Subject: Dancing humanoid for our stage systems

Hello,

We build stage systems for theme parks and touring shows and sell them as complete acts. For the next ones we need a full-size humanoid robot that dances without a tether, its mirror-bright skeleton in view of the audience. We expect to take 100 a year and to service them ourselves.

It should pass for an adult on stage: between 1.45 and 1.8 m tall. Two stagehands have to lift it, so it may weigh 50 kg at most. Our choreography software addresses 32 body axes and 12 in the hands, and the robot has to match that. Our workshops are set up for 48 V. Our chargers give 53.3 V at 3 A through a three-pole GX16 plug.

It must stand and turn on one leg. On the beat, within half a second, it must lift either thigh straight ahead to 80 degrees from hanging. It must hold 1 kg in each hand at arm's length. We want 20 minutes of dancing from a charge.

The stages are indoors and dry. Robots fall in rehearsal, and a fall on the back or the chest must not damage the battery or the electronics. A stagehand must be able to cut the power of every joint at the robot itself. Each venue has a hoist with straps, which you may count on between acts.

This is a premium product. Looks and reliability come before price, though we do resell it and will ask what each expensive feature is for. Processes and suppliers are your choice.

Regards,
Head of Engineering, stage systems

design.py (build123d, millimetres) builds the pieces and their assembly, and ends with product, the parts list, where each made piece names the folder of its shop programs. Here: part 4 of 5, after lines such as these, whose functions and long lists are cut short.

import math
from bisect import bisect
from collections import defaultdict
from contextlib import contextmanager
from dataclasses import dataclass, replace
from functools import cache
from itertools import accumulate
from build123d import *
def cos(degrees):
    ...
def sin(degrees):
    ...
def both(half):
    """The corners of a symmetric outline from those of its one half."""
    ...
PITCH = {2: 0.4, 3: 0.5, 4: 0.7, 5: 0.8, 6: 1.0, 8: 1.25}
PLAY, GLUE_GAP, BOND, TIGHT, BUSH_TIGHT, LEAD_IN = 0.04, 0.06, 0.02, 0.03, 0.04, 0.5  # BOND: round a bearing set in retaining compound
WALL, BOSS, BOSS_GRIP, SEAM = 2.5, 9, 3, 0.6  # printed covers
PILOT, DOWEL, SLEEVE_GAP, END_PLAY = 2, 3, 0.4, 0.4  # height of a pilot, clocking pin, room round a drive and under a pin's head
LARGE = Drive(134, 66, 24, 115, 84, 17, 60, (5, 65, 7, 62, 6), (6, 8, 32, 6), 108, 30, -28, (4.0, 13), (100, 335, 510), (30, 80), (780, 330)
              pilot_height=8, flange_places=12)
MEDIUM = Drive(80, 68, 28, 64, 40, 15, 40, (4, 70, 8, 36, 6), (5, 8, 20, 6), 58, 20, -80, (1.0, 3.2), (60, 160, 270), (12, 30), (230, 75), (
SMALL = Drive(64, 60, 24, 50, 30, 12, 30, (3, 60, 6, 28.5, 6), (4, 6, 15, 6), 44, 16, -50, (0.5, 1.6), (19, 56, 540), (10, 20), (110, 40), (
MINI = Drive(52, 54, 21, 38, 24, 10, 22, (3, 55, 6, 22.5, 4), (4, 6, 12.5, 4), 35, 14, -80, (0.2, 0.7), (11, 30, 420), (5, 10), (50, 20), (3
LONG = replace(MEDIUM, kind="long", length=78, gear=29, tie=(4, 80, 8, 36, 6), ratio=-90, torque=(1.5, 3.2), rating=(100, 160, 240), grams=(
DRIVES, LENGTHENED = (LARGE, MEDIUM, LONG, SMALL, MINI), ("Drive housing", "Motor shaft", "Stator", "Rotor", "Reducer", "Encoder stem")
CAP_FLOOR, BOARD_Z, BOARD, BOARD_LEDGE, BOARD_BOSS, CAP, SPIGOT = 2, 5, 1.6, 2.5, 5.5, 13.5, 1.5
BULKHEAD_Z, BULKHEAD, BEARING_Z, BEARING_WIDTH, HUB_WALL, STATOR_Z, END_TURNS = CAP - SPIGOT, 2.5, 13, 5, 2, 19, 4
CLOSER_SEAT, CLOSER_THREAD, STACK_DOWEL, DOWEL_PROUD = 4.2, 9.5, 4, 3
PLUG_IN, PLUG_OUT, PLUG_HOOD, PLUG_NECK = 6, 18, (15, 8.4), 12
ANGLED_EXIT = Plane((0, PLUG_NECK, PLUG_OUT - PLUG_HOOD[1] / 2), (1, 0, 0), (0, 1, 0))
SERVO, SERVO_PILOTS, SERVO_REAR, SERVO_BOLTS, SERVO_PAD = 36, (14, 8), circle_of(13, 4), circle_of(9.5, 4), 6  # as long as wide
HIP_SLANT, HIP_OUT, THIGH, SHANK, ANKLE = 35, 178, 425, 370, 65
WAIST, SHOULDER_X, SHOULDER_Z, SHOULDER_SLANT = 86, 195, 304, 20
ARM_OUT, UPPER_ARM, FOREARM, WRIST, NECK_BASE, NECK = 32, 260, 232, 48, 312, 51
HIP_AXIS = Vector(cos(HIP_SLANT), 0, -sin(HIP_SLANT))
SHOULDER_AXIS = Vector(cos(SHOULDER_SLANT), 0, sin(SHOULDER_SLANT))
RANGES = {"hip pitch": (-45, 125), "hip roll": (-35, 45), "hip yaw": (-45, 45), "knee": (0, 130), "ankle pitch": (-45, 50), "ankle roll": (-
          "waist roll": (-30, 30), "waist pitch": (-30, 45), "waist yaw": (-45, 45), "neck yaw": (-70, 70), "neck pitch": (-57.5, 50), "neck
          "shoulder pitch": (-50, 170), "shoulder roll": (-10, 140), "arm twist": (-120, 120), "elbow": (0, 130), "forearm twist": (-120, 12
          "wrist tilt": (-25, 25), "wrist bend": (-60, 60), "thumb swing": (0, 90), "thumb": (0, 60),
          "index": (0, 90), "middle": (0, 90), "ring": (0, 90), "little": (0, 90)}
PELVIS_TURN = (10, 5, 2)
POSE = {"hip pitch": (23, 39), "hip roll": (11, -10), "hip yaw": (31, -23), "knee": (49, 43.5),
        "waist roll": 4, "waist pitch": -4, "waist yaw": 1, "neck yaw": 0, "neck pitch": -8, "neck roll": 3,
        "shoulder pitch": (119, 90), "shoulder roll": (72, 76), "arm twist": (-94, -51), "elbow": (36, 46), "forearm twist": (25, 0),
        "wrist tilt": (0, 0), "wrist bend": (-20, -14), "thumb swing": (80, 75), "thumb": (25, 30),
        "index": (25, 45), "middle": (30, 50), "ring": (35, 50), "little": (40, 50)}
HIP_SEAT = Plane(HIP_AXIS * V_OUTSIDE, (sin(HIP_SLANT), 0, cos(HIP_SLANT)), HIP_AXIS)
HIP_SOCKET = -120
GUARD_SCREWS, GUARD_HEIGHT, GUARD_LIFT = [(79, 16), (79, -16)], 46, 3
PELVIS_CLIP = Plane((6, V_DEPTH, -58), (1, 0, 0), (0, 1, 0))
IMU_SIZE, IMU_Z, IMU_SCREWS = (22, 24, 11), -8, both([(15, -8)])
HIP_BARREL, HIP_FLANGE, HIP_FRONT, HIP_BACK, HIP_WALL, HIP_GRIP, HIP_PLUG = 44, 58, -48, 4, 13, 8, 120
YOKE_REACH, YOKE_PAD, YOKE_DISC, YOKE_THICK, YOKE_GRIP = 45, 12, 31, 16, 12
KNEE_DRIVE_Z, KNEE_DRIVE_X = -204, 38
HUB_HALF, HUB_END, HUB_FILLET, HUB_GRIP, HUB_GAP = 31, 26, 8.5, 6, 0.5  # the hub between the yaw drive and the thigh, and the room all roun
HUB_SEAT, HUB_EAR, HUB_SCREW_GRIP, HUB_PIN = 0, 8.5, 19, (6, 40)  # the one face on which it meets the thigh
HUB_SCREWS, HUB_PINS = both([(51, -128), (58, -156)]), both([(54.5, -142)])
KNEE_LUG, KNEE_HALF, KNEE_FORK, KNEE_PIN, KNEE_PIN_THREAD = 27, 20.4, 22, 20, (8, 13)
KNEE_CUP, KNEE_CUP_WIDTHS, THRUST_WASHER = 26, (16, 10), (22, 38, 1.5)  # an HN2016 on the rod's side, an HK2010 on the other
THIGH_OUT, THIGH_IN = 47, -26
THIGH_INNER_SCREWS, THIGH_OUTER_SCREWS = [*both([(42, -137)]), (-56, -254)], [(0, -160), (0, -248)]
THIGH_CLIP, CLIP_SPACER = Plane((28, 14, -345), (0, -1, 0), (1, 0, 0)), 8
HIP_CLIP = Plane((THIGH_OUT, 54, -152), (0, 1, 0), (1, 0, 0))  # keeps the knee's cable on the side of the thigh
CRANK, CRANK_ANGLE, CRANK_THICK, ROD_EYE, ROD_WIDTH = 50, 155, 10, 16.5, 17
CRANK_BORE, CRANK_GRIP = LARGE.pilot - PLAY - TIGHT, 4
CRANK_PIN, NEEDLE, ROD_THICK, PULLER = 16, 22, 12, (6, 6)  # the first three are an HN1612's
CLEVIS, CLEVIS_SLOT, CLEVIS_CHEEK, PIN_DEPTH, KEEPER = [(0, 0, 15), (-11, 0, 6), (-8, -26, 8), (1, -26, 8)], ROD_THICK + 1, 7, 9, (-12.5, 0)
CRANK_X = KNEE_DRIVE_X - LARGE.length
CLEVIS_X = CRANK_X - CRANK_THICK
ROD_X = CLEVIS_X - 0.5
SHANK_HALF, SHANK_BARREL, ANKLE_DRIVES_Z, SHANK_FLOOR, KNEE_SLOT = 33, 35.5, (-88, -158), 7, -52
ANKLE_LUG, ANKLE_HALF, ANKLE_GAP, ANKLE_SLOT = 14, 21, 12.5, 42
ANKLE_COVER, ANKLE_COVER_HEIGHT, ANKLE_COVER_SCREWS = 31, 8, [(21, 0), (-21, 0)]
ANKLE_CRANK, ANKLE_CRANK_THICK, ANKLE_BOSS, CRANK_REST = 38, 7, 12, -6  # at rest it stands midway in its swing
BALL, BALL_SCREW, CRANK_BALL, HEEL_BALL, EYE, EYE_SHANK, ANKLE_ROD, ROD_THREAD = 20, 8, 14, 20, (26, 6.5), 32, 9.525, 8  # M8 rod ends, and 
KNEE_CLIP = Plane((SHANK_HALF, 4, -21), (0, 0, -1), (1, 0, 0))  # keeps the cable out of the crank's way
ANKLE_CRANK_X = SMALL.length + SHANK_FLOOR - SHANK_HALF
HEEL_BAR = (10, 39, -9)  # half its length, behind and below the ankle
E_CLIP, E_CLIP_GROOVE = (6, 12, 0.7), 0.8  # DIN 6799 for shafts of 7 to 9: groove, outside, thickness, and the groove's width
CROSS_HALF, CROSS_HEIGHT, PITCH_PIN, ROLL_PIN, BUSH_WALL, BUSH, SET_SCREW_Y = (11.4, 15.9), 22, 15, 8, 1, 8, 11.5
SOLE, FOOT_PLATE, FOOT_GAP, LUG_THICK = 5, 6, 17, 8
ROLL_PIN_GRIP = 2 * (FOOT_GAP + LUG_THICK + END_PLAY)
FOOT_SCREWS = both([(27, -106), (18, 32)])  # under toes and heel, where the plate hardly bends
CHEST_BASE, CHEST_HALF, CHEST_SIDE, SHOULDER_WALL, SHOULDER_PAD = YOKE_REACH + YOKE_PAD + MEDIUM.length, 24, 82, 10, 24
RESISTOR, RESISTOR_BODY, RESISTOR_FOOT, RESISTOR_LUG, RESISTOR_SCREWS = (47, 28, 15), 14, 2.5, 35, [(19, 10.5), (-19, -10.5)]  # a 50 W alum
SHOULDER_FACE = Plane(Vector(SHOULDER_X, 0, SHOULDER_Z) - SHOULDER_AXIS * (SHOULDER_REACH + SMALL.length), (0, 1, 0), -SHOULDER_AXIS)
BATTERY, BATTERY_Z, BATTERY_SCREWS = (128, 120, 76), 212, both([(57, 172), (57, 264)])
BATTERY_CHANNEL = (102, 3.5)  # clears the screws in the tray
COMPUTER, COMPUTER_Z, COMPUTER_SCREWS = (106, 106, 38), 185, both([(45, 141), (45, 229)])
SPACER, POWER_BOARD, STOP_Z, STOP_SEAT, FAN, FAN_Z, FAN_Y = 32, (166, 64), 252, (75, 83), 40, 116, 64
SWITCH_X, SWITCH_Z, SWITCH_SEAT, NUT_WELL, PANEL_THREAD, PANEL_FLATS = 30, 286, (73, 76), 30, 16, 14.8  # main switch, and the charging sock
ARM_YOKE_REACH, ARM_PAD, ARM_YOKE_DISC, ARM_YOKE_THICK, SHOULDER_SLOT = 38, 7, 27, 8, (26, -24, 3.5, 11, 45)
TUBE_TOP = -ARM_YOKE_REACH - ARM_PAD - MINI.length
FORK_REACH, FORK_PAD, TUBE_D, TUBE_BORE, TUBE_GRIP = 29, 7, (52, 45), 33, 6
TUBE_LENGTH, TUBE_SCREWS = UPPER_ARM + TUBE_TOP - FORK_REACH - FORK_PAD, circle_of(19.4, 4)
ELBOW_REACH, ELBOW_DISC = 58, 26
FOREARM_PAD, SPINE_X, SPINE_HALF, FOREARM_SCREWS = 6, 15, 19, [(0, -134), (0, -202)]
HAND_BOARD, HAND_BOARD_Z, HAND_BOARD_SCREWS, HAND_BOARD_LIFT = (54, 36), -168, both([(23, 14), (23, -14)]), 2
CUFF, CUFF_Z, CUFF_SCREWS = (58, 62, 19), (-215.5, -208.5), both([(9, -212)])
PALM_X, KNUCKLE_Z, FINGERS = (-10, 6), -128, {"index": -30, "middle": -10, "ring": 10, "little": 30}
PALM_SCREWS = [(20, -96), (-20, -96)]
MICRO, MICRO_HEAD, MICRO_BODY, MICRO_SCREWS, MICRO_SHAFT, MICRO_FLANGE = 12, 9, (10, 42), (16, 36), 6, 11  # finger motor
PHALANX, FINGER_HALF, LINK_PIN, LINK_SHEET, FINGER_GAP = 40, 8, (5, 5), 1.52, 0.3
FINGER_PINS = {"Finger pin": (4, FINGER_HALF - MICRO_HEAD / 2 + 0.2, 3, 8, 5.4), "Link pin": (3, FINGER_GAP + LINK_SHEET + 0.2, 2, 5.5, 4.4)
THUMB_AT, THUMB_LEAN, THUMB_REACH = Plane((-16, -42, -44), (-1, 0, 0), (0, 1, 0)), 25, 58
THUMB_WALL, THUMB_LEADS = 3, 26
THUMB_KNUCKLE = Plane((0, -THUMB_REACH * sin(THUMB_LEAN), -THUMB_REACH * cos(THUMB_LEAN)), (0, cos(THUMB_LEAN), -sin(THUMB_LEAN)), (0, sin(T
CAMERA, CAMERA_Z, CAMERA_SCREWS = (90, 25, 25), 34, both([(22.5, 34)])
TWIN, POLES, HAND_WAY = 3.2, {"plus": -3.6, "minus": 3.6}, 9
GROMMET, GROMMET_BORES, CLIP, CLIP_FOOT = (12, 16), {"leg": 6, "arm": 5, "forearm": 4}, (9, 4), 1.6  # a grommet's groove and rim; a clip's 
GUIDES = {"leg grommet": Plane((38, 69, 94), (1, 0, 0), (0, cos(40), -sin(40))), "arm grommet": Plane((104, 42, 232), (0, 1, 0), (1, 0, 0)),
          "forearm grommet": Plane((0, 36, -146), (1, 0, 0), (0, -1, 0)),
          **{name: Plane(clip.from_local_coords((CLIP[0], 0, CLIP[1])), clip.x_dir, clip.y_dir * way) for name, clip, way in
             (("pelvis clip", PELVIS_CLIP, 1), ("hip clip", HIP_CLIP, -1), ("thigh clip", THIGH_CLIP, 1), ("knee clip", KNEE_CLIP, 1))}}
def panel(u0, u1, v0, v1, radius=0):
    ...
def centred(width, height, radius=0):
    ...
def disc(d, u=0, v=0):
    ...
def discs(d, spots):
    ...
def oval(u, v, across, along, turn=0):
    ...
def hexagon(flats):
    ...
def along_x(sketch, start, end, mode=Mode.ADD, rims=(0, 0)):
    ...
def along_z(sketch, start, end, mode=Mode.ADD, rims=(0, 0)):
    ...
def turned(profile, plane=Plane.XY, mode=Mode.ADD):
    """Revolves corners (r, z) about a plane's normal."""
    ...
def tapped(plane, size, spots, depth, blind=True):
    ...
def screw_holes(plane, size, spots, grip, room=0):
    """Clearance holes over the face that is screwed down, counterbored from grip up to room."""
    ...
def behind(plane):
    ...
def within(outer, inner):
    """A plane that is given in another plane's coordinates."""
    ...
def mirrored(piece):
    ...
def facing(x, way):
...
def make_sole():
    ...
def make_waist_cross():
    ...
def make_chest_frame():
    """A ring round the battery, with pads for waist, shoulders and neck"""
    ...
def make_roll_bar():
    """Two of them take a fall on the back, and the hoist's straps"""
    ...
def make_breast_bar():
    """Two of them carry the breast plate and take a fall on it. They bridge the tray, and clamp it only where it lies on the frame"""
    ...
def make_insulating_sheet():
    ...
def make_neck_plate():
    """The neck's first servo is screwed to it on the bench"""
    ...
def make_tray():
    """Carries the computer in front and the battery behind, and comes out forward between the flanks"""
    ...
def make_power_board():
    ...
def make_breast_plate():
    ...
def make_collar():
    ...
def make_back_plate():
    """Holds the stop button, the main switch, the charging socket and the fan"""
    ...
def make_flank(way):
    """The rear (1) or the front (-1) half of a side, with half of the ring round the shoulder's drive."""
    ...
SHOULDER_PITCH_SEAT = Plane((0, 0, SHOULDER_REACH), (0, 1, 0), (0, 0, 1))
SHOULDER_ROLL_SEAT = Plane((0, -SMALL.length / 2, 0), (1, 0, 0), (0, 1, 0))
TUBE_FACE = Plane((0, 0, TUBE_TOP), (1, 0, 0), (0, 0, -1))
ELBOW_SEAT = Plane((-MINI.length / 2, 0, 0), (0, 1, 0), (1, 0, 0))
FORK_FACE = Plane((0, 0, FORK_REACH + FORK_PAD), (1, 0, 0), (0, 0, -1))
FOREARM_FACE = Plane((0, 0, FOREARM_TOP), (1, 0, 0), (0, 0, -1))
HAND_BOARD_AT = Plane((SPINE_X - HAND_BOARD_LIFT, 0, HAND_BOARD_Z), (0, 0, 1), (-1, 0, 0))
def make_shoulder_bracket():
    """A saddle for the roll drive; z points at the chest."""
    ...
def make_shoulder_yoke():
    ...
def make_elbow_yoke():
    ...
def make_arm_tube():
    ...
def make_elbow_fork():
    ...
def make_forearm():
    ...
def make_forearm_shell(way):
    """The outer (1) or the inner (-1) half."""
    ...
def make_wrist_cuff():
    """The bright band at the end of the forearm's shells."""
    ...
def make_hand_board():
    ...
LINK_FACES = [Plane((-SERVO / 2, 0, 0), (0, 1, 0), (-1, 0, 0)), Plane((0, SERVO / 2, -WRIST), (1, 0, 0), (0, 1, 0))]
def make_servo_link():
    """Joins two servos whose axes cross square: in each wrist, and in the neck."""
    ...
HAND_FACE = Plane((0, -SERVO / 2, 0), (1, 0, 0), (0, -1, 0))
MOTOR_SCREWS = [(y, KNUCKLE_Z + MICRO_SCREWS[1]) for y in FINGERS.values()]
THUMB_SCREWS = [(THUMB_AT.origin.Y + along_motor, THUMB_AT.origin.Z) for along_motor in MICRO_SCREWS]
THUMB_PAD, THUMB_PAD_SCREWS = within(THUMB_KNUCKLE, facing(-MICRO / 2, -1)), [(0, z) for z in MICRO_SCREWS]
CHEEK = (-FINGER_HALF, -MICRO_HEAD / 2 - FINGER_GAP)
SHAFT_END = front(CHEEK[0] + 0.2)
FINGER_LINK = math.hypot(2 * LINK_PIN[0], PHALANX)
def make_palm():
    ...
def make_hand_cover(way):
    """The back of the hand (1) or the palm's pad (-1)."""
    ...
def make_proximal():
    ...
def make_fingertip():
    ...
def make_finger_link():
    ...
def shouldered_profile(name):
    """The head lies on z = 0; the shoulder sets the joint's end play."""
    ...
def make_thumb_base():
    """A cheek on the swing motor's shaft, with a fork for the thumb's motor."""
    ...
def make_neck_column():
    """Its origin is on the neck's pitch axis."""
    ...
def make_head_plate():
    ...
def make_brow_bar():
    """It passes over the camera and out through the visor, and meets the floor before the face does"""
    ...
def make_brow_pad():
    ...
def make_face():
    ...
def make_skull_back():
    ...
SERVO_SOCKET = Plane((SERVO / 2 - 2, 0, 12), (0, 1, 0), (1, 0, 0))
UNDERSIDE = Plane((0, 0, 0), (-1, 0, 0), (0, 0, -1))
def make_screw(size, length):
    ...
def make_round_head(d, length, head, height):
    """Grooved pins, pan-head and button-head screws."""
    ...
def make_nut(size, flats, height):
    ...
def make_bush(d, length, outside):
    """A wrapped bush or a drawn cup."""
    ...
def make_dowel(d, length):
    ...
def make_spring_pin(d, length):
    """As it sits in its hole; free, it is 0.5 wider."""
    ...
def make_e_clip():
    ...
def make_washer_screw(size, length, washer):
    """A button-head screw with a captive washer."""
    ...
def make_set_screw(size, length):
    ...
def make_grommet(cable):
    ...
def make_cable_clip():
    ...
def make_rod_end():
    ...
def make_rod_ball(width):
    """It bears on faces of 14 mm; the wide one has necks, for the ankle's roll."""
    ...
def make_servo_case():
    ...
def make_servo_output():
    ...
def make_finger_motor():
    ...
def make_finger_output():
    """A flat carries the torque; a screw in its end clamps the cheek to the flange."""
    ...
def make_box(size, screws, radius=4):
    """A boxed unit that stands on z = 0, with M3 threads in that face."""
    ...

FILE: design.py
def make_battery():
    with BuildPart() as battery:
        add(make_box(BATTERY, about(BATTERY_SCREWS, BATTERY_Z)))
        along_z(panel(-BATTERY_CHANNEL[0] / 2, BATTERY_CHANNEL[0] / 2, -90, 90), 0, BATTERY_CHANNEL[1], Mode.SUBTRACT)
    return battery.part


def about(spots, z):
    return [(u, v - z) for u, v in spots]


def make_camera():
    with BuildPart() as camera:
        add(make_box(CAMERA, about(CAMERA_SCREWS, CAMERA_Z), 9))
        along_z(Sketch([disc(12, 29, 0), disc(12, -29, 0), disc(7, 0, 2)]), CAMERA[2] - 5, CAMERA[2], Mode.SUBTRACT)
    return camera.part


def make_imu():
    with BuildPart() as imu:
        along_z(panel(-IMU_SIZE[0] / 2, IMU_SIZE[0] / 2, IMU_Z - IMU_SIZE[1] / 2, IMU_Z + IMU_SIZE[1] / 2, 2), 0, IMU_SIZE[2], rims=(0, 1))
        along_z(oval(0, IMU_Z, 3.5, IMU_SCREWS[0][0] + 3.5, 90), 0, 2)
        screw_holes(Plane.XY, 2, IMU_SCREWS, 2)
    return imu.part


def make_resistor():
    length, width, height = RESISTOR
    with BuildPart() as resistor:
        along_z(centred(length, width, 1), 0, RESISTOR_FOOT)
        along_x(panel(-RESISTOR_BODY / 2, RESISTOR_BODY / 2, 0, height, 2), -length / 2, length / 2)
        along_x(disc(4, 0, height / 2), -RESISTOR_LUG, RESISTOR_LUG)
        screw_holes(Plane.XY, 3, RESISTOR_SCREWS, RESISTOR_FOOT)
    return resistor.part


def make_spacer():
    with BuildPart() as spacer:
        along_z(hexagon(5.5), 0, SPACER)
        along_z(disc(3), -6, 0)
        tapped(Plane.XY.offset(SPACER), 3, [(0, 0)], 8, blind=False)
    return spacer.part


def make_flatted(profile):
    with BuildPart() as unit:
        turned(profile)
        along_z(disc(2 * PANEL_THREAD) - centred(PANEL_FLATS, PANEL_THREAD + 1), -30, 0, Mode.SUBTRACT)
    return unit.part


def make_stop_button():
    return make_flatted([(0, -23), (7, -23), (7, -14), (8, -14), (8, 0), (11, 0), (11, 6), (7, 6), (7, 10), (15, 10), (15, 18, 5), (0, 18)])


def make_panel_unit(button):
    """The main switch, with its button, or the charging socket, with its mouth."""
    r = PANEL_THREAD / 2
    return make_flatted([(0, -18), (r - 2, -18), (r - 2, -12), (r, -12), (r, 0), (r + 1.5, 0), (r + 1.5, 2), (r - 2, 2), (r - 2, button), (0, button)])


def make_fan():
    with BuildPart() as fan:
        along_z(panel(-FAN / 2, FAN / 2, -FAN / 2, FAN / 2, 3), 0, 10)
        along_z(disc(FAN - 2) - disc(18), 0, 10, Mode.SUBTRACT)
        for k in range(7):
            along_z(Rot(0, 0, k * 360 / 7) * panel(8, FAN / 2 - 0.7, -1.5, 1.5), 2, 8)
        along_z(discs(3.4, both([(16, 16), (16, -16)])), 0, 10, Mode.SUBTRACT)
    return fan.part


# ======== The list of pieces
pieces, shapes = {}, {}
ALLOY, STEEL, BEARING_STEEL, STAINLESS, NYLON = "aluminium 7075-T6", "alloy steel 42CrMo4", "bearing steel 100Cr6", "stainless steel 303", "PA12"
BLACK, DARK, GUNMETAL, ANODISED = "#15161c plastic", "#3a393f plastic", "#4c4847 plastic", "black anodised"
DENSITY = {"steel": 7.85, ALLOY: 2.81}


def made(name, shape, material=ALLOY, finish="chrome", **more):
    shapes[name], pieces[name] = shape, {"folder": name.lower().replace(" ", "_"), "material": material, "finish": finish, **more}


def handed(name, shape, *look):
    made(f"{name} left", shape, *look)
    made(f"{name} right", mirrored(shape), *look)


def bought(name, shape, unit, **more):
    shapes[name], pieces[name] = shape, {"bought": unit, **more}


def weighed(name, shape, unit, material, **more):
    """A solid part of a bought unit: it weighs what its metal does."""
    bought(name, shape, unit, material=material, grams=math.ceil(shape.volume * DENSITY[material] / 1000), **more)


def threads(size, plane, spots, depth, male=False, pitch=None):
    return [{"male": male, "d": size, "pitch": pitch or PITCH[size], "from": tuple(plane.from_local_coords((u, v, 0))), "to": tuple(plane.from_local_coords((u, v, -depth)))} for u, v in spots]


def list_drive(drive):
    piece, bearing = drive.piece, f"BEARING {BEARINGS[drive.shaft]}"
    motor = (f"frameless brushless motor {drive.motor} mm with pin terminals{' and winding thermistor' * bool(drive.sensor_pins)}, "
             f"48 V, {drive.torque[0]} N m rated, {drive.torque[1]} N m peak at {drive.amps[1]} A")
    reducer = f"thin cycloidal reducer {drive.d} mm in a light alloy case, {abs(drive.ratio)}:1, with sealed output bearing of crossed {drive.roller} mm rollers"
    steel, plastic = dict(material="steel", finish="polished steel"), dict(material="PA6", finish="black plastic")
    made(piece("Drive housing"), make_drive_housing(drive))
    made(piece("Motor shaft"), make_motor_shaft(drive), STAINLESS, "stainless steel")
    bought(piece("Stator"), make_stator(drive), motor, grams=drive.grams[0], material="steel", finish="copper")
    bought(piece("Rotor"), make_rotor(drive), motor, grams=drive.grams[1], material="steel", finish="dark grey paint")
    weighed(piece("Reducer case"), make_reducer_case(drive), reducer, material=ALLOY, finish="polished aluminium",
            threads=threads(drive.closer[0], behind(Plane.XY.offset(drive.nose)), drive.closers, closer_depth(drive)))
    weighed(piece("Reducer race"), make_reducer_race(drive), reducer, **steel)
    weighed(piece("Reducer cover"), make_reducer_cover(drive), reducer, material=ALLOY, finish=ANODISED)
    weighed(piece("Reducer output"), make_reducer_output(drive), reducer, **steel, threads=threads(drive.bolt[0], Plane.XY.offset(drive.length), drive.flange, drive.bolt[1] + 1))
    weighed(piece("Reducer input"), make_reducer_input(drive), reducer, **steel)
    bought(piece("Encoder stem"), make_encoder_stem(drive), f"encoder magnet 5 x 2.5 on a brass stem for the {drive.d} x {drive.length} mm drive", grams=3, material="brass", finish="brass")
    bought(f"Dowel {STACK_DOWEL}x{drive.dowel_length}", make_dowel(STACK_DOWEL, drive.dowel_length), f"hardened dowel pin DIN6325 {STACK_DOWEL}x{drive.dowel_length}", **steel)
    if drive is LONG:
        return
    made(piece("Drive cap"), make_drive_cap(drive), finish=ANODISED)
    made(piece("Driver board"), make_driver_board(drive), "FR4", "green")
    bought(piece("Motor bearing outer"), make_ring(drive.shaft + 3, drive.bearing, 0, BEARING_WIDTH), bearing)
    bought(piece("Motor bearing inner"), make_ring(drive.shaft, drive.shaft + 2.9, 0, BEARING_WIDTH), bearing)
    bought(piece("Encoder ring"), make_encoder_ring(drive), f"multipole axial ring magnet on a hub, bore {drive.shaft}", material="aluminium", finish="black")
    bought(piece("Bus socket"), make_bus_socket(drive), "keyed, panel-held bus socket with XT30(2+2) contacts, 48 V 15 A, 30 A peak, and CAN", **plastic)
    bought(piece("Phase socket"), make_phase_socket(drive), f"board socket for three {drive.phase[2]} mm pins, {drive.amps[1]} A peak{', and two signal pins' * bool(drive.sensor_pins)}", **plastic)


BEARINGS = {10: 6800, 12: 6801, 15: 6802, 17: 6803}

def list_pieces():
    for drive in DRIVES:
        list_drive(drive)
    for name, maker in {"Pelvis": make_pelvis, "Pelvis plate": make_pelvis_plate,
                        "Knee rod": make_knee_rod, "Ankle crank": make_ankle_crank, "Foot frame": make_foot_frame, "Waist cross": make_waist_cross,
                        "Shoulder bracket": make_shoulder_bracket, "Arm tube": make_arm_tube, "Elbow fork": make_elbow_fork, "Elbow yoke": make_elbow_yoke,
                        "Forearm": make_forearm, "Wrist cuff": make_wrist_cuff, "Head plate": make_head_plate}.items():
        made(name, maker())
    made("Hip yoke", make_cradle_yoke(LONG))
    made("Waist yoke", make_cradle_yoke(MEDIUM))
    for name, maker in {"Hip bracket": make_hip_bracket, "Thigh": make_thigh, "Knee crank": make_knee_crank, "Shank": make_shank, "Shoulder yoke": make_shoulder_yoke,
                        "Servo link": make_servo_link, "Palm": make_palm}.items():
        handed(name, maker())
    for name, maker in {"Breast plate": make_breast_plate, "Collar": make_collar, "Back plate": make_back_plate, "Ankle drive cover": make_ankle_drive_cover}.items():
        made(name, maker(), NYLON, BLACK)
    for name, maker in {"Hip guard": make_hip_guard, "Pelvis shield": make_pelvis_shield, "Pelvis bumper": make_pelvis_bumper, "Fingertip": make_fingertip}.items():
        made(name, maker(), NYLON, DARK)
    handed("Front flank", make_flank(-1), NYLON, BLACK)
    handed("Rear flank", make_flank(1), NYLON, BLACK)
    handed("Thigh inner cover", make_thigh_inner_cover(), NYLON, BLACK)
    handed("Thigh outer cover", make_thigh_outer_cover(), NYLON, DARK)
    handed("Hand back", make_hand_cover(1), NYLON, BLACK)
    handed("Palm pad", make_hand_cover(-1), NYLON, BLACK)
    made("Forearm shell outer", make_forearm_shell(1), NYLON, BLACK)
    made("Forearm shell inner", make_forearm_shell(-1), NYLON, BLACK)
    made("Face", make_face(), NYLON, GUNMETAL)
    made("Skull back", make_skull_back(), NYLON, GUNMETAL)
    made("Foot shell", make_foot_shell(), NYLON, "#55535c plastic")
    made("Sole", make_sole(), "rubber", "black rubber")
    made("Brow pad", make_brow_pad(), "rubber", "black rubber")
    for name, maker in {"Thigh hub": make_thigh_hub, "Chest frame": make_chest_frame, "Roll bar": make_roll_bar, "Breast bar": make_breast_bar, "Brow bar": make_brow_bar, "Neck plate": make_neck_plate,
                        "Neck column": make_neck_column, "Proximal": make_proximal, "Thumb base": make_thumb_base}.items():
        made(name, maker(), finish=ANODISED)
    made("Knee pin", make_knee_pin(), BEARING_STEEL, "polished steel")
    made("Crank pin", make_crank_pin(), BEARING_STEEL, "polished steel")
    made("Tray", make_tray(), "aluminium 5052-H32", "aluminium")
    made("Insulating sheet", make_insulating_sheet(), "PC V0", "black plastic")
    made("Finger link", make_finger_link(), "stainless steel 304", "stainless steel")
    for name, maker in {"Ankle pin": make_ankle_pin, "Ankle cross": make_ankle_cross}.items():
        made(name, maker(), STEEL, "nickel")
    made("Roll pin", make_turned(roll_pin_profile()), STEEL, "nickel")
    for name, centres in zip(("Ankle rod long", "Ankle rod short"), ANKLE_RODS):
        end = centres / 2 - EYE_SHANK + 10
        made(name, make_ankle_rod(centres), STAINLESS, "polished steel", threads=[t for p in (Plane.XY, behind(Plane.XY)) for t in threads(ROD_THREAD, p.offset(end), [(0, 0)], 15, True)])
    for name in FINGER_PINS:
        made(name, make_turned(shouldered_profile(name)), STAINLESS, "stainless steel")
    made("Power board", make_power_board(), "FR4", "black")
    made("Hand board", make_hand_board(), "FR4", "black")

    steel, black = dict(material="steel", finish="polished steel"), dict(material="aluminium", finish="black paint")
    bought("Knee bearing inner", make_bush(KNEE_PIN, KNEE_CUP_WIDTHS[0], KNEE_CUP), "full-complement needle bearing HN2016", grams=22, **steel)
    bought("Knee bearing outer", make_bush(KNEE_PIN, KNEE_CUP_WIDTHS[1], KNEE_CUP), "needle bearing HK2010", grams=12, **steel)
    bought("Hub pin", make_spring_pin(*HUB_PIN), "slotted spring pin ISO8752 6x40", material="spring steel", finish="blackened steel")
    bought("Thrust washer", make_ring(*THRUST_WASHER[:2], 0, THRUST_WASHER[2], 0), "PTFE-lined thrust washer 22 x 38 x 1.5", **steel)
    bought("Knee washer", make_ring(8.4, 24, 0, 2, 0), "washer ISO7093 M8", **steel)
    for name, length in (("Knee screw", 12), ("Crank screw", 25), ("Heel bolt", 65)):
        bought(name, make_round_head(8, length, 14, 4.4), f"ISO7380 M8x{length}")
    for name, size, washer in (("Keeper screw", 4, 14), ("Finger screw", 3, 9)):
        bought(name, make_washer_screw(size, 6, washer), f"button-head screw M{size}x6 with a captive {washer} mm washer", threads=threads(size, Plane.XY, [(0, 0)], 6, True), **steel)
    bought("Needle bearing", make_bush(CRANK_PIN, ROD_THICK, NEEDLE), "full-complement needle bearing HN1612", grams=14, **steel)
    for name, d, washer in (("Pitch", PITCH_PIN, 22), ("Roll", ROLL_PIN, 15)):
        bought(f"{name} bush", make_bush(d, BUSH, d + 2 * BUSH_WALL + BUSH_TIGHT), f"PTFE-lined bush {d} x {d + 2 * BUSH_WALL} x {BUSH}", material="bronze", finish="bronze")
        bought(f"{name} washer", make_ring(d + 0.2, washer, 0, 1, 0), f"PTFE-lined thrust washer {d} x {washer} x 1", material="bronze", finish="bronze")
    bought("Roll pin clip", make_e_clip(), f"DIN6799 {E_CLIP[0]}")
    bought("Set screw", make_set_screw(4, 6), "ISO4026 M4x6")
    for eye, ball, width, kind in (("Rod end", "Rod ball", CRANK_BALL, "rod end"), ("Heel rod end", "Heel ball", HEEL_BALL, "high-misalignment rod end")):
        rod_end = f"{kind} M8, ball {BALL}, bore {BALL_SCREW}"
        bought(eye, make_rod_end(), rod_end, grams=22, threads=threads(ROD_THREAD, facing(EYE_SHANK, 1), [(0, 0)], 13), **steel)
        bought(ball, make_rod_ball(width), rod_end, **steel)
    bought("Lock nut", make_nut(8, 13, 4), "ISO4035 M8")
    servo = "servo actuator 36 mm, 48 V, 3 N m rated, 7 N m peak, with encoder and CAN driver"
    for name, look in (("Wrist servo", steel), ("Neck servo", black)):
        bought(name, make_servo_case(), servo, grams=100, threads=threads(3, behind(Plane.XY), SERVO_REAR, 6), **look)
    bought("Servo output", make_servo_output(), servo, grams=25, threads=threads(3, Plane.XY.offset(SERVO), SERVO_BOLTS, 6), **steel)
    micro = "micro worm gear motor 12 mm, 9 V 0.5 A, 0.4 N m, with angle sensor"
    bought("Finger motor", make_finger_motor(), micro, grams=19, threads=[t for way in (1, -1) for t in threads(2, facing(way * MICRO / 2, way), [(0, z) for z in MICRO_SCREWS], 4)], **steel)
    bought("Finger output", make_finger_output(), micro, grams=3, threads=threads(3, SHAFT_END, [(0, 0)], 7), **steel)
    bought("Foot screw", make_round_head(2.9, 9.5, 5.5, 2.4), "TAPPING 2.9x9.5")
    bought("Fan screw", make_round_head(2.9, 16, 5.5, 2.4), "TAPPING 2.9x16")
    for name, kind in (("Bus plug", "straight"), ("Angled plug", "angled")):
        bought(name, make_bus_plug(kind == "angled"), f"{kind} overmoulded twin-cable plug, keyed and latching, with XT30(2+2) contacts, 48 V 15 A, 30 A peak, and CAN", material="PA6", finish="black plastic")
    bought("Battery", make_battery(), "lithium pack 13S3P 48 V 420 Wh 60 A with protection board, thermistor, XT60 socket, switch input and charging port", grams=2300,
           threads=threads(3, UNDERSIDE, about(BATTERY_SCREWS, BATTERY_Z), 6), **black)
    bought("Computer", make_box(COMPUTER, about(COMPUTER_SCREWS, COMPUTER_Z)), "embedded computer 24 V 40 W with six CAN ports and radio", grams=520,
           threads=threads(3, UNDERSIDE, about(COMPUTER_SCREWS, COMPUTER_Z), 6), **black)
    bought("Camera", make_camera(), "USB depth camera 90 x 25 x 25, 5 V 3 W", grams=75, material="aluminium", finish="polished aluminium",
           threads=threads(3, UNDERSIDE, about(CAMERA_SCREWS, CAMERA_Z), 6))
    bought("Inertial unit", make_imu(), "USB inertial sensor 22 x 24 x 11, 5 V 0.5 W", grams=12, material="aluminium", finish="polished aluminium")
    bought("Brake resistor", make_resistor(), "aluminium-cased braking resistor 2.2 ohms, 60 V, 1200 J a pulse, with sleeved lugs", grams=35, material="aluminium", finish="brass")
    bought("Board spacer", make_spacer(), "hexagon spacer M3 x 32, male and female", material="brass", finish="brass",
           threads=threads(3, Plane.XY, [(0, 0)], 6, True) + threads(3, Plane.XY.offset(SPACER), [(0, 0)], 8))
    bought("Stop button", make_stop_button(), "emergency stop button 16 mm, 48 V 1 A, two breaking contacts", grams=18, material="PA6", finish="red plastic",
           threads=threads(PANEL_THREAD, Plane.XY, [(0, 0)], 14, True, 1))
    for name, button, unit in (("Main switch", 3, "latching push switch 16 mm, 60 V 1 A"), ("Charging socket", -7, "charging socket GX16, 3 poles, 125 V 5 A")):
        bought(name, make_panel_unit(button), unit, grams=12, threads=threads(PANEL_THREAD, Plane.XY, [(0, 0)], 12, True, 1), **steel)
    bought("Panel nut", make_nut(PANEL_THREAD, 19, 4), "panel nut M16x1", material="PA6", finish="black plastic", threads=threads(PANEL_THREAD, Plane.XY.offset(4), [(0, 0)], 4, pitch=1))
    for limb, cable in GROMMET_BORES.items():
        bought(f"{limb.title()} grommet", make_grommet(cable), f"split rubber grommet, bore {cable}, for a 12 mm hole in a 2 mm wall", material="rubber", finish="black rubber")
    bought("Cable clip", make_cable_clip(), "P-clip for a 6 mm cable, M3", material="PA6", finish="black plastic")
    bought("Clip spacer", make_ring(3.2, 7, 0, CLIP_SPACER, 0), "spacer sleeve 3.2 x 7 x 8", **black)
    bought("Fan", make_fan(), "fan 40 x 40 x 10, 24 V 1.5 W", grams=15, material="PBT", finish="black plastic")


# ======== Putting it together, from the pelvis outward
places, bodies = defaultdict(list), defaultdict(list)
joints, joins, couples, loops, drives, tools, cables, order, links, plugs = [], [], [], [], [], [], [], [], {}, {}
benches = [order]


def numbers(vector):
    return [round(v, 5) + 0 for v in vector]


class Link:
    """What moves as one, with its frame. Places are given for the left side; k = -1 mirrors them."""

    def __init__(self, body, frame, side="", k=1):
        self.body, self.frame, self.side, self.k = body, frame, side, k

    def on(self, side):
        return Link(self.body, self.frame, side, -1 if side == "right" else 1)

    def named(self, name):
        return f"{self.side} {name}".strip()

    def own(self, vector):
        vector = Vector(vector)
        return Vector(self.k * vector.X, vector.Y, vector.Z)

    def point(self, spot):
        return (self.frame * Pos(self.own(spot))).position

    def way(self, vector):
        return self.point(vector) - self.frame.position

    def place(self, at, keep=False):
        """keep: the piece is symmetric about its own YZ plane, not its XZ plane."""
        return self.frame * Plane(self.own(at.origin), self.own(at.x_dir) * (self.k if keep else 1), self.own(at.z_dir)).location

    def moved(self, at, keep=False):
        return Link(self.body, self.place(at, keep), self.side)

    def put(self, piece, at=Plane.XY, keep=False):
        piece = piece if piece in pieces else f"{piece} {self.side}"
        places[piece].append(self.place(at, keep))
        bodies[self.body].append(f"{piece}-{len(places[piece])}")
        return bodies[self.body][-1]

    def step(self, copies, way, travel=40, then=None):
        path = {"path": [numbers(self.way(way) * travel), numbers(self.way(then))]} if then else {"from": numbers(self.way(way)), "travel": travel}
        benches[-1].append({"put": list(copies), **path})

    def fit(self, piece, at=Plane.XY, way=None, travel=40, keep=False, then=None):
        copy = self.put(piece, at, keep)
        self.step([copy], at.z_dir if way is None else way, travel, then)
        return copy

    def several(self, piece, plane, spots, travel):
        copies = [self.put(piece, within(plane, Plane((u, v, 0)))) for u, v in spots]
        self.step(copies, plane.z_dir, travel)
        return copies

    def screw(self, size, length, plane, spots, grip=0, deep=0):
        """Socket screws whose heads bear grip above a plane."""
        name = f"Screw M{size}x{length}"
        if name not in pieces:
            bought(name, make_screw(size, length), f"ISO4762 M{size}x{length}")
        return self.several(name, plane.offset(grip), spots, length + 2 + deep)

    def cover(self, piece, fixing, spots, at=Plane.XY, travel=50, grip=BOSS_GRIP, way=None):
        self.fit(piece, at, way or fixing.z_dir, travel)
        self.screw(3, 8, fixing, spots, grip)

    def clip(self, at, lift=0):
        if lift:
            self.fit("Clip spacer", at.offset(-lift), travel=12)
        self.fit("Cable clip", at, travel=12)
        self.screw(3, 6 + lift, at, [(0, 0)], CLIP_FOOT)

    @contextmanager
    def group(self, name, way, travel=60):
        benches.append([])
        yield
        steps = benches.pop()
        benches[-1].append({"group": self.named(name), "steps": steps})
        self.step(["@" + self.named(name)], way, travel)

    def turn(self, at, axis, angle):
        return self.frame * Pos(self.own(at)) * Location((0, 0, 0), self.own(axis) * self.k, angle)

    def hinge(self, joint, body, at, axis, angle=None):
        """The next link. Axes of the robot take their range; cranks, rods and rotors follow."""
        if angle is None:
            angle = POSE[joint][self.side == "right"] if self.side else POSE[joint]
        joints.append({"name": self.named(joint), "type": "hinge", "on": self.body, "moves": self.named(body), "at": numbers(self.point(at)), "axis": numbers(self.way(axis) * self.k),
                       **({"range": [round(end - angle, 2) for end in RANGES[joint]]} if joint in RANGES else {})})
        links[self.named(body)] = Link(self.named(body), self.turn(at, axis, angle), self.side, self.k)
        return links[self.named(body)]


def rate(joint, by, rating, **more):
    drives.append({"joint": joint, "by": by, "rated": rating[0], "peak": rating[1], "speed": rating[2], "brake": False, **more})


def mount_drive(drive, joint, link, seat, turns, face, follows=None, rating=None, angled=False, **more):
    """Builds and closes a drive on the bench, and ties it to link at seat. Its output, at face, belongs to the link that it turns.
    The rotor's two sealed bearings stand between shoulders, and are bonded under a light axial preload."""
    piece, up, down, output_at = drive.piece, seat.z_dir, -seat.z_dir, face.offset(-drive.length)
    rotor = link.hinge(f"{joint} rotor", f"{joint} rotor", seat.origin, up, 0)
    spin = lambda name, z=0: rotor.put(piece(name), Plane(up * z, seat.x_dir, up))
    with link.group(f"{joint} drive", up, 30):
        housing, stator = link.fit(piece("Drive housing"), seat), link.fit(piece("Stator"), seat)
        rear, fore = ([link.put(piece("Motor bearing outer"), seat.offset(z)), spin("Motor bearing inner", z)] for z in (BEARING_Z, drive.front_bearing))
        shaft, magnets, ring = spin("Motor shaft"), spin("Rotor"), spin("Encoder ring")
        for part in (rear, [shaft], [magnets], fore):
            link.step(part, up, 45)
        link.step([ring], down, 10)
        case, *rings = (link.put(piece(f"Reducer {part}"), seat) for part in ("case", "race", "cover"))
        eccentric, output = spin("Reducer input"), turns.put(piece("Reducer output"), output_at)
        link.step([case, *rings, eccentric, output], up, drive.discs + 11)
        stem = turns.put(piece("Encoder stem"), output_at)
        link.step([stem], down, drive.length)
        dowel = link.fit(f"Dowel {STACK_DOWEL}x{drive.dowel_length}", within(seat, Plane((*drive.dowel, -DOWEL_PROUD))), down, drive.dowel_length)
        with link.group(f"{joint} cap", down, 20):
            link.fit(piece("Drive cap"), seat)
            with link.group(f"{joint} board", up, 15):
                board, socket, phases = link.fit(piece("Driver board"), seat.offset(BOARD_Z)), link.fit(piece("Bus socket"), seat), link.fit(piece("Phase socket"), seat)
            link.screw(2, 6, seat, drive.board_screws, BOARD_Z + BOARD)
        link.screw(*drive.closer, behind(seat), drive.closers, -CLOSER_SEAT)
    link.screw(*drive.tie[:2], seat, drive.ties, drive.tie_seat)
    mouth = within(seat, plug_plane(drive))
    plug = link.fit("Angled plug" if angled else "Bus plug", mouth, travel=20, keep=True)
    bonds = {housing: (stator, rear[0]), case: (fore[0],), shaft: (rear[1], fore[1], magnets, ring, eccentric), output: (stem,)}
    joins.extend([copy, holder, "glue"] for holder, held in bonds.items() for copy in held)
    joins.extend([[socket, board, "solder"], [phases, board, "solder"], [dowel, case, "press"], [plug, socket, "snap"]])
    driven = next(j for j in joints if j["name"] == link.named(follows or joint))
    sense = math.copysign(1, Vector(driven["axis"]).dot(link.way(up) * link.k)) * (1 if driven["on"] == link.body else -1)
    couples.append({"follows": rotor.body, "drive": driven["name"], "ratio": sense * drive.ratio, "between": [eccentric, output], "unit": True})
    rate(link.named(joint), [stator, magnets], rating or drive.rating, **more)
    plugs[link.named(joint)] = within(mouth, ANGLED_EXIT) if angled else mouth.offset(PLUG_OUT), link, TWIN
    return output


def bolt_on(link, drive, face, grip):
    link.screw(drive.bolt[0], grip + drive.bolt[1], face, drive.bolts, grip)


def mount_servo(piece, joint, link, pad, turns, face, grip=BOSS_GRIP):
    """pad and face are the seats on the two links, each with its normal into the link."""
    case, output = link.put(piece, behind(pad)), turns.put("Servo output", face.offset(-SERVO))
    link.step([case, output], -pad.z_dir, 20)
    link.screw(3, grip + 5, pad, SERVO_REAR, grip)
    rate(link.named(joint), [case, output], (3, 7, 720))
    plugs[link.named(joint)] = within(behind(pad), SERVO_SOCKET), link, TWIN


def reach_angle(across, up, radius, length, aside=0):
    """Where a crank of that radius stands, seen from the line to a point, when a rod of that length joins the two."""
    far = math.hypot(across, up)
    return math.degrees(math.atan2(up, across)), math.degrees(math.acos((far ** 2 + aside ** 2 + radius ** 2 - length ** 2) / (2 * radius * far)))


LEG = [("hip pitch", "hip", HIP_AXIS * HIP_OUT, -HIP_AXIS), ("hip roll", "hip yoke", (0, 0, 0), (0, -1, 0)), ("hip yaw", "thigh", (0, 0, 0), (0, 0, 1)), ("knee", "shank", (0, 0, -THIGH), (1, 0, 0))]


def pelvis_frame():
    """The pelvis stands as high as its legs make it."""
    turn, heights = Rot(0, 0, PELVIS_TURN[0]) * Rot(*PELVIS_TURN[1:], 0), []
    for side in ("left", "right"):
        link = Link("", turn).on(side)
        for joint, _, at, axis in LEG:
            link.frame = link.turn(at, axis, POSE[joint][side == "right"])
        heights.append(ANKLE - link.point((0, 0, -SHANK)).Z)
    return Pos(0, 0, max(heights)) * turn


def build_knee(thigh, shank, bone):
    bend = POSE["knee"][thigh.side == "right"]
    crank = thigh.hinge("knee crank", "knee crank", (0, 0, KNEE_DRIVE_Z), (1, 0, 0), bend)
    rod = crank.hinge("knee rod", "knee rod", (0, *LEVER), (1, 0, 0), -bend)
    loops.append({"between": [rod.body, shank.body], "at": numbers(shank.point((ROD_X, *LEVER))), "axis": numbers(shank.way((1, 0, 0)))})
    face = Plane((CRANK_X, 0, 0), (0, *LEVER), (-1, 0, 0))
    output = mount_drive(LARGE, "knee", thigh, KNEE_SEAT, crank, face, follows="knee crank")
    arm = crank.fit("Knee crank", face)
    joins.append([arm, output, "press"])
    crank.screw(LARGE.bolt[0], CRANK_GRIP + LARGE.bolt[1], face, LARGE.flange, CRANK_GRIP)
    for way in (1, -1):
        joins.append([thigh.fit("Thrust washer", Plane((way * KNEE_HALF, 0, -THIGH), z_dir=(way, 0, 0)), travel=5), bone, "glue"])
    with shank.group("shank", (0, 0, -1), 70):
        shin = shank.fit("Shank")
        for piece, x, way in (("Knee bearing inner", CLEVIS_X, -1), ("Knee bearing outer", SHANK_HALF, 1)):
            joins.append([shank.fit(piece, facing(x, way), travel=20), shin, "press"])
            joins.append([shank.fit("Pitch bush", Plane((way * ANKLE_HALF, 0, -SHANK), z_dir=(way, 0, 0)), travel=10), shin, "press"])
    joins.append([thigh.several("Knee pin", facing(CLEVIS_X - END_PLAY, -1), [(0, -THIGH)], 75)[0], bone, "press"])
    thigh.several("Knee washer", facing(SHANK_HALF + END_PLAY, 1), [(0, -THIGH)], 5)
    thigh.several("Knee screw", facing(SHANK_HALF + END_PLAY + 2, 1), [(0, -THIGH)], 14)
    between_bridges = bend - CRANK_ANGLE / 2
    with rod.group("knee rod", (0, cos(between_bridges), sin(between_bridges)), 40):
        bar = rod.fit("Knee rod", Plane((ROD_X, 0, 0), (0, 0, -1), (-1, 0, 0)))
        joins.extend([needle, bar, "press"] for needle in rod.several("Needle bearing", facing(ROD_X - ROD_THICK, -1), [(0, 0), (0, -KNEE_ROD)], 14))
    for link, holder, way in ((crank, arm, (0, *LEVER)), (shank, shin, (0, 0, -1))):
        cheek = Plane((CLEVIS_X - CLEVIS_SLOT - CLEVIS_CHEEK, *LEVER), way, (-1, 0, 0))
        joins.append([link.fit("Crank pin", cheek, travel=32), holder, "press"])
        link.several("Keeper screw", cheek, [KEEPER], 8)


def build_ankle(shank):
    up = (shank.frame.inverse() * Pos(shank.frame.position + Vector(0, 0, 1))).position
    cross = shank.hinge("ankle pitch", "ankle cross", (0, 0, -SHANK), (1, 0, 0), math.degrees(math.atan2(-up.Y, up.Z)))
    foot = cross.hinge("ankle roll", "foot", (0, 0, 0), (0, 1, 0), shank.k * math.degrees(math.asin(up.X)))
    with cross.group("ankle cross", (0, 0, -1), 40):
        block = cross.fit("Ankle cross", keep=True)
        for way in (1, -1):
            joins.append([cross.fit("Pitch washer", facing(way * CROSS_HALF[0], way), travel=5), block, "glue"])
            joins.append([cross.fit("Roll washer", Plane((0, way * CROSS_HALF[1], 0), z_dir=(0, way, 0)), travel=5), block, "glue"])
    cross.fit("Ankle pin", Plane.YZ, travel=45)
    with foot.group("foot", (0, 0, -1), 40):
        frame = foot.fit("Foot frame", keep=True)
        joins.extend([foot.fit("Roll bush", front(y), travel=10), frame, "press"] for y in (FOOT_GAP, -FOOT_GAP - LUG_THICK))
        foot.fit("Foot shell", travel=80, keep=True)
        foot.several("Foot screw", behind(Plane.XY.offset(SOLE + FOOT_PLATE - 3 - ANKLE)), [(u, -v) for u, v in FOOT_SCREWS], 12)
        joins.append([foot.fit("Sole", Plane.XY.offset(-ANKLE), (0, 0, -1), 10, keep=True), frame, "glue"])
    pin = cross.fit("Roll pin", front(-ROLL_PIN_GRIP / 2), travel=58)
    joins.append([cross.fit("Roll pin clip", back(ROLL_PIN_GRIP / 2), (1, 0, 0), 20), pin, "snap"])
    cross.fit("Set screw", Plane((0, SET_SCREW_Y, ROLL_PIN / 2 + 6)), travel=8)
    pair = ("ankle pitch", "ankle roll")
    for way, seat, ball, length, name, piece, joint, lever in zip((1, -1), ANKLE_SEATS, HEEL_BALLS, ANKLE_RODS, ("upper", "lower"), ("Ankle rod long", "Ankle rod short"), pair,
                                                                  (ANKLE_CRANK, HEEL_BALLS[0].X)):
        heel = shank.own((shank.frame.inverse() * Pos(foot.point(ball))).position) - Vector(way * BALL_X, 0, seat.origin.Z)
        crank = shank.hinge(f"{name} crank", f"{name} crank", (0, 0, seat.origin.Z), (1, 0, 0), sum(reach_angle(heel.Y, heel.Z, ANKLE_CRANK, length, heel.X)))
        face = Plane((way * ANKLE_CRANK_X, 0, 0), (0, 1, 0), (way, 0, 0))
        gain = lever / ANKLE_CRANK  # both drives work each axis
        mount_drive(SMALL, joint, shank, seat, crank, face, f"{name} crank", (round(2 * SMALL.rating[0] * gain), round(2 * SMALL.rating[1] * gain), SMALL.rating[2]),
                    angled=True, **{"with": shank.named(pair[way > 0])})
        crank.fit("Ankle crank", face)
        bolt_on(crank, SMALL, face, 4)
        top, bottom = crank.point((way * BALL_X, ANKLE_CRANK, 0)), foot.point(ball)
        run = (bottom - top).normalized()
        aside = crank.way((1, 0, 0)) - run * crank.way((1, 0, 0)).dot(run)
        rod = Link(shank.named(f"{name} rod"), Plane((top + bottom) / 2, aside, run).location, shank.side)
        joints.append({"name": rod.body, "type": "ball", "on": crank.body, "moves": rod.body, "at": numbers(top), "axis": numbers(crank.way((1, 0, 0)))})
        loops.append({"between": [rod.body, foot.body], "type": "ball", "at": numbers(bottom)})
        with crank.group(f"{name} rod", (way, 0, 0), 30):
            rod.fit(piece)
            for end, link, centre, parts in ((-1, crank, (way * BALL_X, ANKLE_CRANK, 0), ("Rod end", "Rod ball")), (1, foot, ball, ("Heel rod end", "Heel ball"))):
                rod.fit("Lock nut", Plane((0, 0, end * (length / 2 - EYE_SHANK)), z_dir=(0, 0, -end)), (0, 0, end), 16)
                eye = rod.put(parts[0], Plane((0, 0, end * length / 2), (0, 0, -end), (1, 0, 0)))
                rod.step([eye, link.put(parts[1], Plane(centre, z_dir=(1, 0, 0)))], (0, 0, end), 14)
        crank.fit("Crank screw", Plane((way * (BALL_X + CRANK_BALL / 2), ANKLE_CRANK, 0), z_dir=(way, 0, 0)), travel=27)
    for piece, way in (("Heel bolt", 1), ("Lock nut", -1)):  # one bolt clamps both balls to the heel
        foot.fit(piece, Plane((way * (HEEL_BAR[0] + HEEL_BALL), *HEEL_BAR[1:]), z_dir=(way, 0, 0)), travel=67 if way > 0 else 8)
    shank.cover("Ankle drive cover", ANKLE_COVER_AT, ANKLE_COVER_SCREWS, ANKLE_COVER_AT, 20)


def build_leg(pelvis):
    chain = [pelvis]
    for row in LEG:
        chain.append(chain[-1].hinge(*row))
    _, hip, yoke, thigh, shank = chain
    bracket_at, (yoke_face, yoke_seat) = Plane((0, 0, 0), HIP_SEAT.x_dir, -HIP_AXIS), yoke_planes(LONG, YOKE_REACH, YOKE_PAD)
    mount_drive(LARGE, "hip pitch", pelvis, within(HIP_SEAT, Plane.XY.rotated((0, 0, HIP_SOCKET))), hip, within(bracket_at, HIP_FACE))
    pelvis.cover("Hip guard", HIP_SEAT, GUARD_SCREWS, HIP_SEAT, 70)
    hip.fit("Hip bracket", bracket_at, HIP_AXIS)
    bolt_on(hip, LARGE, within(bracket_at, HIP_FACE), HIP_GRIP)
    mount_drive(LONG, "hip roll", hip, within(bracket_at, HIP_ROLL_SEAT), yoke, yoke_face, angled=True)
    with yoke.group("leg", (0, 1, 0), 110):
        yoke.fit("Hip yoke", keep=True)
        mount_drive(MEDIUM, "hip yaw", yoke, yoke_seat, thigh, THIGH_FACE)
        hub = thigh.fit("Thigh hub", way=(0, 0, -1), travel=20)
        bolt_on(thigh, MEDIUM, THIGH_FACE, HUB_GRIP)
        bone = thigh.fit("Thigh", way=(1, 0, 0), travel=80)
        joins.extend([pin, holder, "press"] for pin in thigh.several("Hub pin", facing(THIGH_IN + HUB_PIN[1], -1), HUB_PINS, 42) for holder in (hub, bone))
        thigh.screw(6, 30, facing(HUB_SEAT, -1), HUB_SCREWS, HUB_SCREW_GRIP)
        build_knee(thigh, shank, bone)
        build_ankle(shank)
        thigh.cover("Thigh inner cover", facing(THIGH_IN, -1), inward(THIGH_INNER_SCREWS), travel=40)
        thigh.cover("Thigh outer cover", facing(THIGH_OUT, 1), THIGH_OUTER_SCREWS, travel=20)
        thigh.clip(HIP_CLIP)
        thigh.clip(THIGH_CLIP, CLIP_SPACER)
        shank.clip(KNEE_CLIP)
    bolt_on(yoke, LONG, yoke_face, YOKE_GRIP)
    pelvis.clip(PELVIS_CLIP)


def build_finger(holder, name, way):
    """A motor at the knuckle turns the proximal phalanx; a crossed link curls the tip. holder's frame is the motor's."""
    proximal = holder.hinge(name, f"{name} proximal", (0, 0, 0), (0, 1, 0))
    ground = Vector(-LINK_PIN[0], 0, LINK_PIN[1])
    seen = (proximal.frame.inverse() * Pos(holder.point(ground))).position + Vector(0, 0, PHALANX)
    toward, apart = reach_angle(seen.X, seen.Z, math.hypot(*LINK_PIN), FINGER_LINK)
    tip = proximal.hinge(f"{name} tip", f"{name} tip", (0, 0, -PHALANX), (0, 1, 0), math.degrees(math.atan2(LINK_PIN[1], LINK_PIN[0])) - toward + apart)
    pin = tip.point((LINK_PIN[0], 0, LINK_PIN[1]))
    run = (holder.frame.inverse() * Pos(pin)).position - ground
    link = holder.hinge(f"{name} link", f"{name} link", ground, (0, 1, 0), -math.degrees(math.atan2(run.Z, run.X)))
    loops.append({"between": [link.body, tip.body], "at": numbers(pin), "axis": numbers(tip.way((0, 1, 0)))})
    with holder.group(name, way, 45):
        case, output = holder.put("Finger motor"), proximal.put("Finger output")
        holder.step([case, output], (0, 0, 1))
        proximal.fit("Proximal", way=(0, -1, 0), travel=15)
        proximal.fit("Finger screw", front(CHEEK[0]), travel=8)
        end = tip.fit("Fingertip", way=(0, 1, 0), travel=20)
        joins.append([tip.fit("Finger pin", front(CHEEK[0] - 0.2), travel=14), end, "press"])
        link.fit("Finger link", Plane((0, -CHEEK[1], 0), (1, 0, 0), (0, 1, 0)), travel=10)
        for owner, copy, u in ((holder, case, LINK_PIN[0]), (tip, end, -LINK_PIN[0])):
            joins.append([owner.several("Link pin", back(LINK_SHEET + 0.2 - CHEEK[1]), [(u, LINK_PIN[1])], 10)[0], copy, "press"])
    rate(holder.named(name), [case, output], (0.4, 0.9, 200))


def build_hand(hand):
    for name, y in FINGERS.items():
        build_finger(hand.moved(Plane((0, y, KNUCKLE_Z))), name, (1, 0, 0))
    hand.screw(2, 6, facing(PALM_X[0], -1), inward(MOTOR_SCREWS))
    motor = hand.moved(THUMB_AT, keep=True)
    base = motor.hinge("thumb swing", "thumb base", (0, 0, 0), (0, -hand.k, 0))
    case, output = motor.put("Finger motor"), base.put("Finger output")
    hand.step([case, output], (-1, 0, 0), 20)
    hand.screw(2, 6, facing(-MICRO / 2, 1), THUMB_SCREWS)
    rate(hand.named("thumb swing"), [case, output], (0.4, 0.9, 200))
    base.fit("Thumb base", way=(0, -1, 0), travel=6, then=(0, 0, -30))
    base.fit("Finger screw", front(CHEEK[0]), travel=8)
    hand.cover("Palm pad", facing(PALM_X[0], -1), PALM_SCREWS, travel=20)
    hand.cover("Hand back", facing(PALM_X[1], 1), PALM_SCREWS, travel=20)
    build_finger(base.moved(THUMB_KNUCKLE), "thumb", (0, 0, -1))
    base.screw(2, 6, THUMB_PAD, THUMB_PAD_SCREWS, THUMB_WALL)

def build_arm(chest):
    shoulder = chest.hinge("shoulder pitch", "shoulder", (SHOULDER_X, 0, SHOULDER_Z), -SHOULDER_AXIS)
    yoke = shoulder.hinge("shoulder roll", "shoulder yoke", (0, 0, 0), (0, -1, 0))
    arm = yoke.hinge("arm twist", "upper arm", (ARM_OUT, 0, 0), (0, 0, 1))
    elbow = arm.hinge("elbow", "elbow yoke", (0, 0, -UPPER_ARM), (-1, 0, 0))
    forearm = elbow.hinge("forearm twist", "forearm", (0, 0, 0), (0, 0, 1))
    wrist = forearm.hinge("wrist tilt", "wrist", (0, 0, -FOREARM), (-1, 0, 0))
    hand = wrist.hinge("wrist bend", "hand", (0, 0, -WRIST), (0, 1, 0))
    bracket_at = Plane((0, 0, 0), Vector(0, 1, 0).cross(-SHOULDER_AXIS), -SHOULDER_AXIS)
    with chest.group("shoulder", SHOULDER_AXIS):
        shoulder.fit("Shoulder bracket", bracket_at, keep=True)
        mount_drive(SMALL, "shoulder pitch", shoulder, within(bracket_at, SHOULDER_PITCH_SEAT), chest, SHOULDER_FACE)
    bolt_on(chest, SMALL, SHOULDER_FACE, SHOULDER_WALL)
    face, seat = yoke_planes(SMALL, ARM_YOKE_REACH, ARM_PAD, ARM_OUT)
    mount_drive(SMALL, "shoulder roll", shoulder, within(bracket_at, SHOULDER_ROLL_SEAT), yoke, face)
    yoke.fit("Shoulder yoke", way=(0, 1, 0), travel=20)
    bolt_on(yoke, SMALL, face, 4)
    mount_drive(MINI, "arm twist", yoke, seat, arm, TUBE_FACE)
    arm.fit("Arm tube", Plane.XY.offset(TUBE_TOP), (0, 0, -1), 20)
    bolt_on(arm, MINI, TUBE_FACE, TUBE_GRIP)
    fork_at, yoke_at = Plane.XY.offset(-UPPER_ARM), Plane((0, 0, 0), (0, -1, 0), (0, 0, 1))
    arm.fit("Elbow fork", fork_at, (0, 0, -1), 20)
    arm.screw(3, 10, within(fork_at, FORK_FACE), TUBE_SCREWS, 4)
    face, seat = (within(yoke_at, plane) for plane in yoke_planes(MINI, ELBOW_REACH, ARM_PAD))
    mount_drive(MINI, "elbow", arm, within(fork_at, ELBOW_SEAT), elbow, face)
    elbow.fit("Elbow yoke", yoke_at, (1, 0, 0), 20, keep=True)
    bolt_on(elbow, MINI, face, 4)
    mount_drive(MINI, "forearm twist", elbow, within(seat, Plane.XY.rotated((0, 0, -90))), forearm, FOREARM_FACE)
    forearm.fit("Forearm", way=(0, 0, -1), travel=20)
    bolt_on(forearm, MINI, FOREARM_FACE, FOREARM_PAD)
    forearm.fit("Hand board", HAND_BOARD_AT)
    forearm.screw(2, 6, HAND_BOARD_AT, HAND_BOARD_SCREWS, BOARD)
    mount_servo("Wrist servo", "wrist tilt", forearm, Plane((SERVO / 2, 0, -FOREARM), (0, 1, 0), (1, 0, 0)), wrist, LINK_FACES[0])
    forearm.cover("Forearm shell outer", facing(SERVO / 2 + SERVO_PAD, 1), FOREARM_SCREWS, grip=BOSS_GRIP + 1)
    forearm.fit("Forearm grommet", GUIDES["forearm grommet"], (-1, 0, 0), 30)
    forearm.cover("Forearm shell inner", facing(SPINE_X, -1), FOREARM_SCREWS, travel=60, grip=BOSS_GRIP + 1)
    forearm.fit("Wrist cuff", way=(0, 0, -1), travel=50)
    forearm.screw(3, 10, facing(CUFF[0] / 2, 1), CUFF_SCREWS)
    wrist.fit("Servo link", way=(-1, 0, 0), travel=45)
    wrist.screw(3, 8, LINK_FACES[0], SERVO_BOLTS, BOSS_GRIP)
    mount_servo("Wrist servo", "wrist bend", wrist, LINK_FACES[1], hand, HAND_FACE)
    palm = hand.fit("Palm", way=(0, -1, 0), travel=20)
    hand.screw(3, 8, HAND_FACE, SERVO_BOLTS, BOSS_GRIP)
    build_hand(hand)
    tools.append({"on": palm, "at": numbers(hand.point((-30, 0, -90))), "payload_kg": 1})
